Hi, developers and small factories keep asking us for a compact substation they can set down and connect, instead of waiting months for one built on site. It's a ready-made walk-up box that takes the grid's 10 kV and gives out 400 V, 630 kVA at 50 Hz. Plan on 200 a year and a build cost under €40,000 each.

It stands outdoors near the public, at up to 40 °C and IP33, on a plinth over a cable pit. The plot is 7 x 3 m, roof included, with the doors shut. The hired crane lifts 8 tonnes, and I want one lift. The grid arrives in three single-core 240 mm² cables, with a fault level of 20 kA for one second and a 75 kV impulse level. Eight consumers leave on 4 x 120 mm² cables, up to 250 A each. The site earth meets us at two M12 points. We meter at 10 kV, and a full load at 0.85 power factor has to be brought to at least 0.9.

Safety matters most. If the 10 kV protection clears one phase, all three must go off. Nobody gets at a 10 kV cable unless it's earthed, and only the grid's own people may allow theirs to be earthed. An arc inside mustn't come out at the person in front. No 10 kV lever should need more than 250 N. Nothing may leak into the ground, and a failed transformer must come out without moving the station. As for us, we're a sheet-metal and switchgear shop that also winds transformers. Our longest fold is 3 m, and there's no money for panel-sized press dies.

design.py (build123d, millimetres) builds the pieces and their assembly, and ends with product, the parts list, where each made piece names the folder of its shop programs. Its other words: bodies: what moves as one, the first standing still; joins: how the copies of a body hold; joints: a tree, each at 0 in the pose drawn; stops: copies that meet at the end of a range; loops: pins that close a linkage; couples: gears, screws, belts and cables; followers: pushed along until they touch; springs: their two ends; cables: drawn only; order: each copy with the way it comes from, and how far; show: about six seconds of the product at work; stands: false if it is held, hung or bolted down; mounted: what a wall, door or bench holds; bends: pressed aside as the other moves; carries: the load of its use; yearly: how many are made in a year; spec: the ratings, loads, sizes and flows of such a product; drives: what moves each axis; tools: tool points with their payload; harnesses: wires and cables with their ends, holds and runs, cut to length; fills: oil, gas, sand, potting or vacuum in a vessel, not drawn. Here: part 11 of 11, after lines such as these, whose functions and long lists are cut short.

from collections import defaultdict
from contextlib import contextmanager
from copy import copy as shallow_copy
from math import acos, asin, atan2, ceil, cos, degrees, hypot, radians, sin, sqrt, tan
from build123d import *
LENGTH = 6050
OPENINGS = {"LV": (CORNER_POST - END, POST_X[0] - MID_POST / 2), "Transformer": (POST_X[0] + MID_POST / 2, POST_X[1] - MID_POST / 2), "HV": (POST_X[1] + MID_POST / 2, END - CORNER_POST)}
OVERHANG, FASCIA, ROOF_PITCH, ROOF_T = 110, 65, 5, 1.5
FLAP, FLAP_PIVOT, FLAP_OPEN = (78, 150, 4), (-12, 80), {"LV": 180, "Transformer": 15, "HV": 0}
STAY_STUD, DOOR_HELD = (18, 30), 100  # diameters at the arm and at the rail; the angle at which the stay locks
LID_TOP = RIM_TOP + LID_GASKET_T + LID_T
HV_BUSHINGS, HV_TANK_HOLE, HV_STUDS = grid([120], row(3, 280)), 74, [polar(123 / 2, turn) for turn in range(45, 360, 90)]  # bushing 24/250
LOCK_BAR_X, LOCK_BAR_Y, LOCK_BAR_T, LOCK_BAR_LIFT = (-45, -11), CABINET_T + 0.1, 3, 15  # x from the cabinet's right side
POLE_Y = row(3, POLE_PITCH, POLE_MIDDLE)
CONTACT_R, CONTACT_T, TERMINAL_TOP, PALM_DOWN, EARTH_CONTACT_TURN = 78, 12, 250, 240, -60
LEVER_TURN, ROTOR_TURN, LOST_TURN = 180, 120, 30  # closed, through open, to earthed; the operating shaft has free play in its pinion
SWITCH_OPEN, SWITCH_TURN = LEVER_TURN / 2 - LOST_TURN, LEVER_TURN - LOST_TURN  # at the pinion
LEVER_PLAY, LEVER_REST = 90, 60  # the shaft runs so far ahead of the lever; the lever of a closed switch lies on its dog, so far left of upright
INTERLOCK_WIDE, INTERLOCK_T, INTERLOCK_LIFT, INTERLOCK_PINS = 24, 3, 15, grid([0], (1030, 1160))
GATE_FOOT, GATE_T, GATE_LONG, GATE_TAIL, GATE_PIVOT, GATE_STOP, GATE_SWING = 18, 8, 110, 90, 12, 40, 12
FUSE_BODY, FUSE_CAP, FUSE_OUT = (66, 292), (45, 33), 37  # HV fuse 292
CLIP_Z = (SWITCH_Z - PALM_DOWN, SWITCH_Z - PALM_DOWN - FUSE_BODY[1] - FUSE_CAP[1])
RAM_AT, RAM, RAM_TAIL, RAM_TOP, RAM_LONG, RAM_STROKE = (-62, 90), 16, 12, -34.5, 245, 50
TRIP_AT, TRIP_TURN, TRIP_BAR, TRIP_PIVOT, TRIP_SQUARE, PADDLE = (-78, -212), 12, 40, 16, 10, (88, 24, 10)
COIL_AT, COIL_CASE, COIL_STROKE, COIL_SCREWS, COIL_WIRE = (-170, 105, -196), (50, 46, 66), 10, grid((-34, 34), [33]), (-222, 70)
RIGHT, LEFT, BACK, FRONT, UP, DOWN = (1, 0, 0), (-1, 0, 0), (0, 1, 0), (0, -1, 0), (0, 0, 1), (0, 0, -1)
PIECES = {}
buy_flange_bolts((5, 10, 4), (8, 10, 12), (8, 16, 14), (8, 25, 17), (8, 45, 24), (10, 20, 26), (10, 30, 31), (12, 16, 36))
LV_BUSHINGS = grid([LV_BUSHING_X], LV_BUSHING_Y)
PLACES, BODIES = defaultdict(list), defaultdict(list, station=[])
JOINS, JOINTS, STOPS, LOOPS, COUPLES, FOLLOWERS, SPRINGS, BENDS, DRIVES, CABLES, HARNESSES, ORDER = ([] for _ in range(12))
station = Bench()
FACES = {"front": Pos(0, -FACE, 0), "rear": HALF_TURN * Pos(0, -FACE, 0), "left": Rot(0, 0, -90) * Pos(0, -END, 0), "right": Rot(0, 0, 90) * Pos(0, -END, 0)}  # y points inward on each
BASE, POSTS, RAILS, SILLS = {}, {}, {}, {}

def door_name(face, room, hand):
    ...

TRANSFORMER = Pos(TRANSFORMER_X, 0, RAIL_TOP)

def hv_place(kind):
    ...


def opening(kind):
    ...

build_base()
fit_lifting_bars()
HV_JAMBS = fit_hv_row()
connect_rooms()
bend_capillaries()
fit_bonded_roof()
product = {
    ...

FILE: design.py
    "pieces": PIECES,
    "bodies": BODIES,
    "joins": JOINS,
    "joints": JOINTS,
    "stops": STOPS,
    "loops": LOOPS,
    "couples": COUPLES,
    "followers": FOLLOWERS,
    "springs": SPRINGS,
    "bends": BENDS,
    "drives": DRIVES,
    # Supplies
    #   10 kV, 36.4 A: grid, three cables 240 mm2, incoming switch, busbars, feeder switch, 63 A fuses, three cables 50 mm2, transformer.
    #   400 V, 910 A: transformer, feed bars 80 x 8, knife switch, air breaker 1250 A, main bars; back by the neutral bar.
    #   230 V, 10 A: L3 ahead of the knife switch and the neutral bar, miniature breaker and terminal strip in the capacitor cabinet.
    #   100 V and 5 A: voltage transformers through their breaker, and current transformers through test terminals, to the energy meter.
    # Loads
    #   Eight consumers of 250 A; six capacitors, each with a fuse switch and a contactor that the controller works.
    #   Three room lamps, and two fans that the thermostat switches while the air breaker is closed; meters and pilot lamps.
    #   The stop button, and through the trip relay the guards' two sensors and the oil thermometer, open the 10 kV switch and the air breaker.
    # Earth: ropes join the base's two ends, the LV earth bar with the neutral, the tank and the HV earth bar. The cabinets' doors are bonded by their welded steel hinges.
    "harnesses": HARNESSES,
    "cables": CABLES,  # the gas capillaries
    "order": ORDER,
    "show": [
        {"move": {f"front {room} flap": 180 - FLAP_OPEN[room] for room in ("Transformer", "HV")}, "seconds": 0.3},
        {"move": {f"front {room} handle": 90 for room in OPENINGS}, "seconds": 0.4},
        {"move": {door_name("front", room, -1): 90 for room in OPENINGS}, "seconds": 1},
        {"move": {"front LV left door": DOOR_HELD, "front Transformer left door": 80, "front HV door": DOOR_HELD}, "seconds": 1},
        {"move": {"fan 1": 720, "fan 2": 720}, "seconds": 0.6, "steady": True},
        {"move": {"trip coil": COIL_STROKE, "fuse trip": TRIP_TURN}, "seconds": 0.2},
        {"move": {"trip ram": RAM_STROKE, "feeder switch": SWITCH_TURN / 2, "feeder lever": LOST_TURN / 2, "feeder handle": -LEVER_PLAY}, "seconds": 0.3},
        {"move": {"knife switch": 90, "feeder gate": GATE_SWING, "feeder handle": 0, **opening("incoming"), "incoming switch": SWITCH_OPEN}, "seconds": 0.7},
        {"move": {**opening("feeder"), "feeder switch": SWITCH_TURN}, "seconds": 0.6},
        {"move": {"feeder interlock": INTERLOCK_LIFT, "feeder locking bar": LOCK_BAR_LIFT}, "seconds": 0.3},
        {"move": {"feeder cable door": 80}, "seconds": 0.8},
    ],
    "carries": [{"on": ["Manhole cover-1"], "newtons": 1000}],  # a fitter
    "fills": [{"in": "Tank trough-1", "of": "mineral oil", "litres": 495}],
    "stands": False,
    "mounted": [BASE[face] for face in FACES],
    "spec": {
        "size": [LENGTH + 2 * OVERHANG, None, None],
        "grams": 6800000,
        "volts": 10000, "amps": 36.4, "hz": 50, "ka": 20, "bil_kv": 75, "watts_lost": 7700, "cooling": "ONAN", "ip": 33,
        "mates": [
            ["HV fuse-1", "HV fuse 292"],
            ["Fuse clip-1", "HV clips 292", station.at(hv_place("feeder")).spot(0, POLE_Y[-1] - CONTACT_T / 2 - FUSE_OUT, sum(CLIP_Z) / 2), UP],
            ["HV porcelain-1", "bushing 24/250"],
            ["Tank cover-1", "tank hole 24/250", station.at(TRANSFORMER).spot(*HV_BUSHINGS[0], LID_TOP), UP],
            ["LV porcelain-1", "bushing 1/1250"],
            ["Cover insert-1", "tank hole 1/1250", station.at(TRANSFORMER).spot(*LV_BUSHINGS[0], LID_TOP), UP],
            ["Flexible link-1", "bar end 80"],
            ["Cable lug-1", "lug M12"],
            ["HV busbar-1", "bar 40x10"],
            ["DIN rail-1", "DIN rail"],
            ["Miniature breaker-1", "DIN foot"],
            ["Gland plate-1", "gland hole M50"],
            ["Main panel-1", "cutout 96"],
            ["Main panel-1", "22 mm hole"],
        ],
        "swap": {"pull": FRONT, "grip": "HV fuse-3", "release": "feeder cable door", "live": False, "tools": False},
    },
}
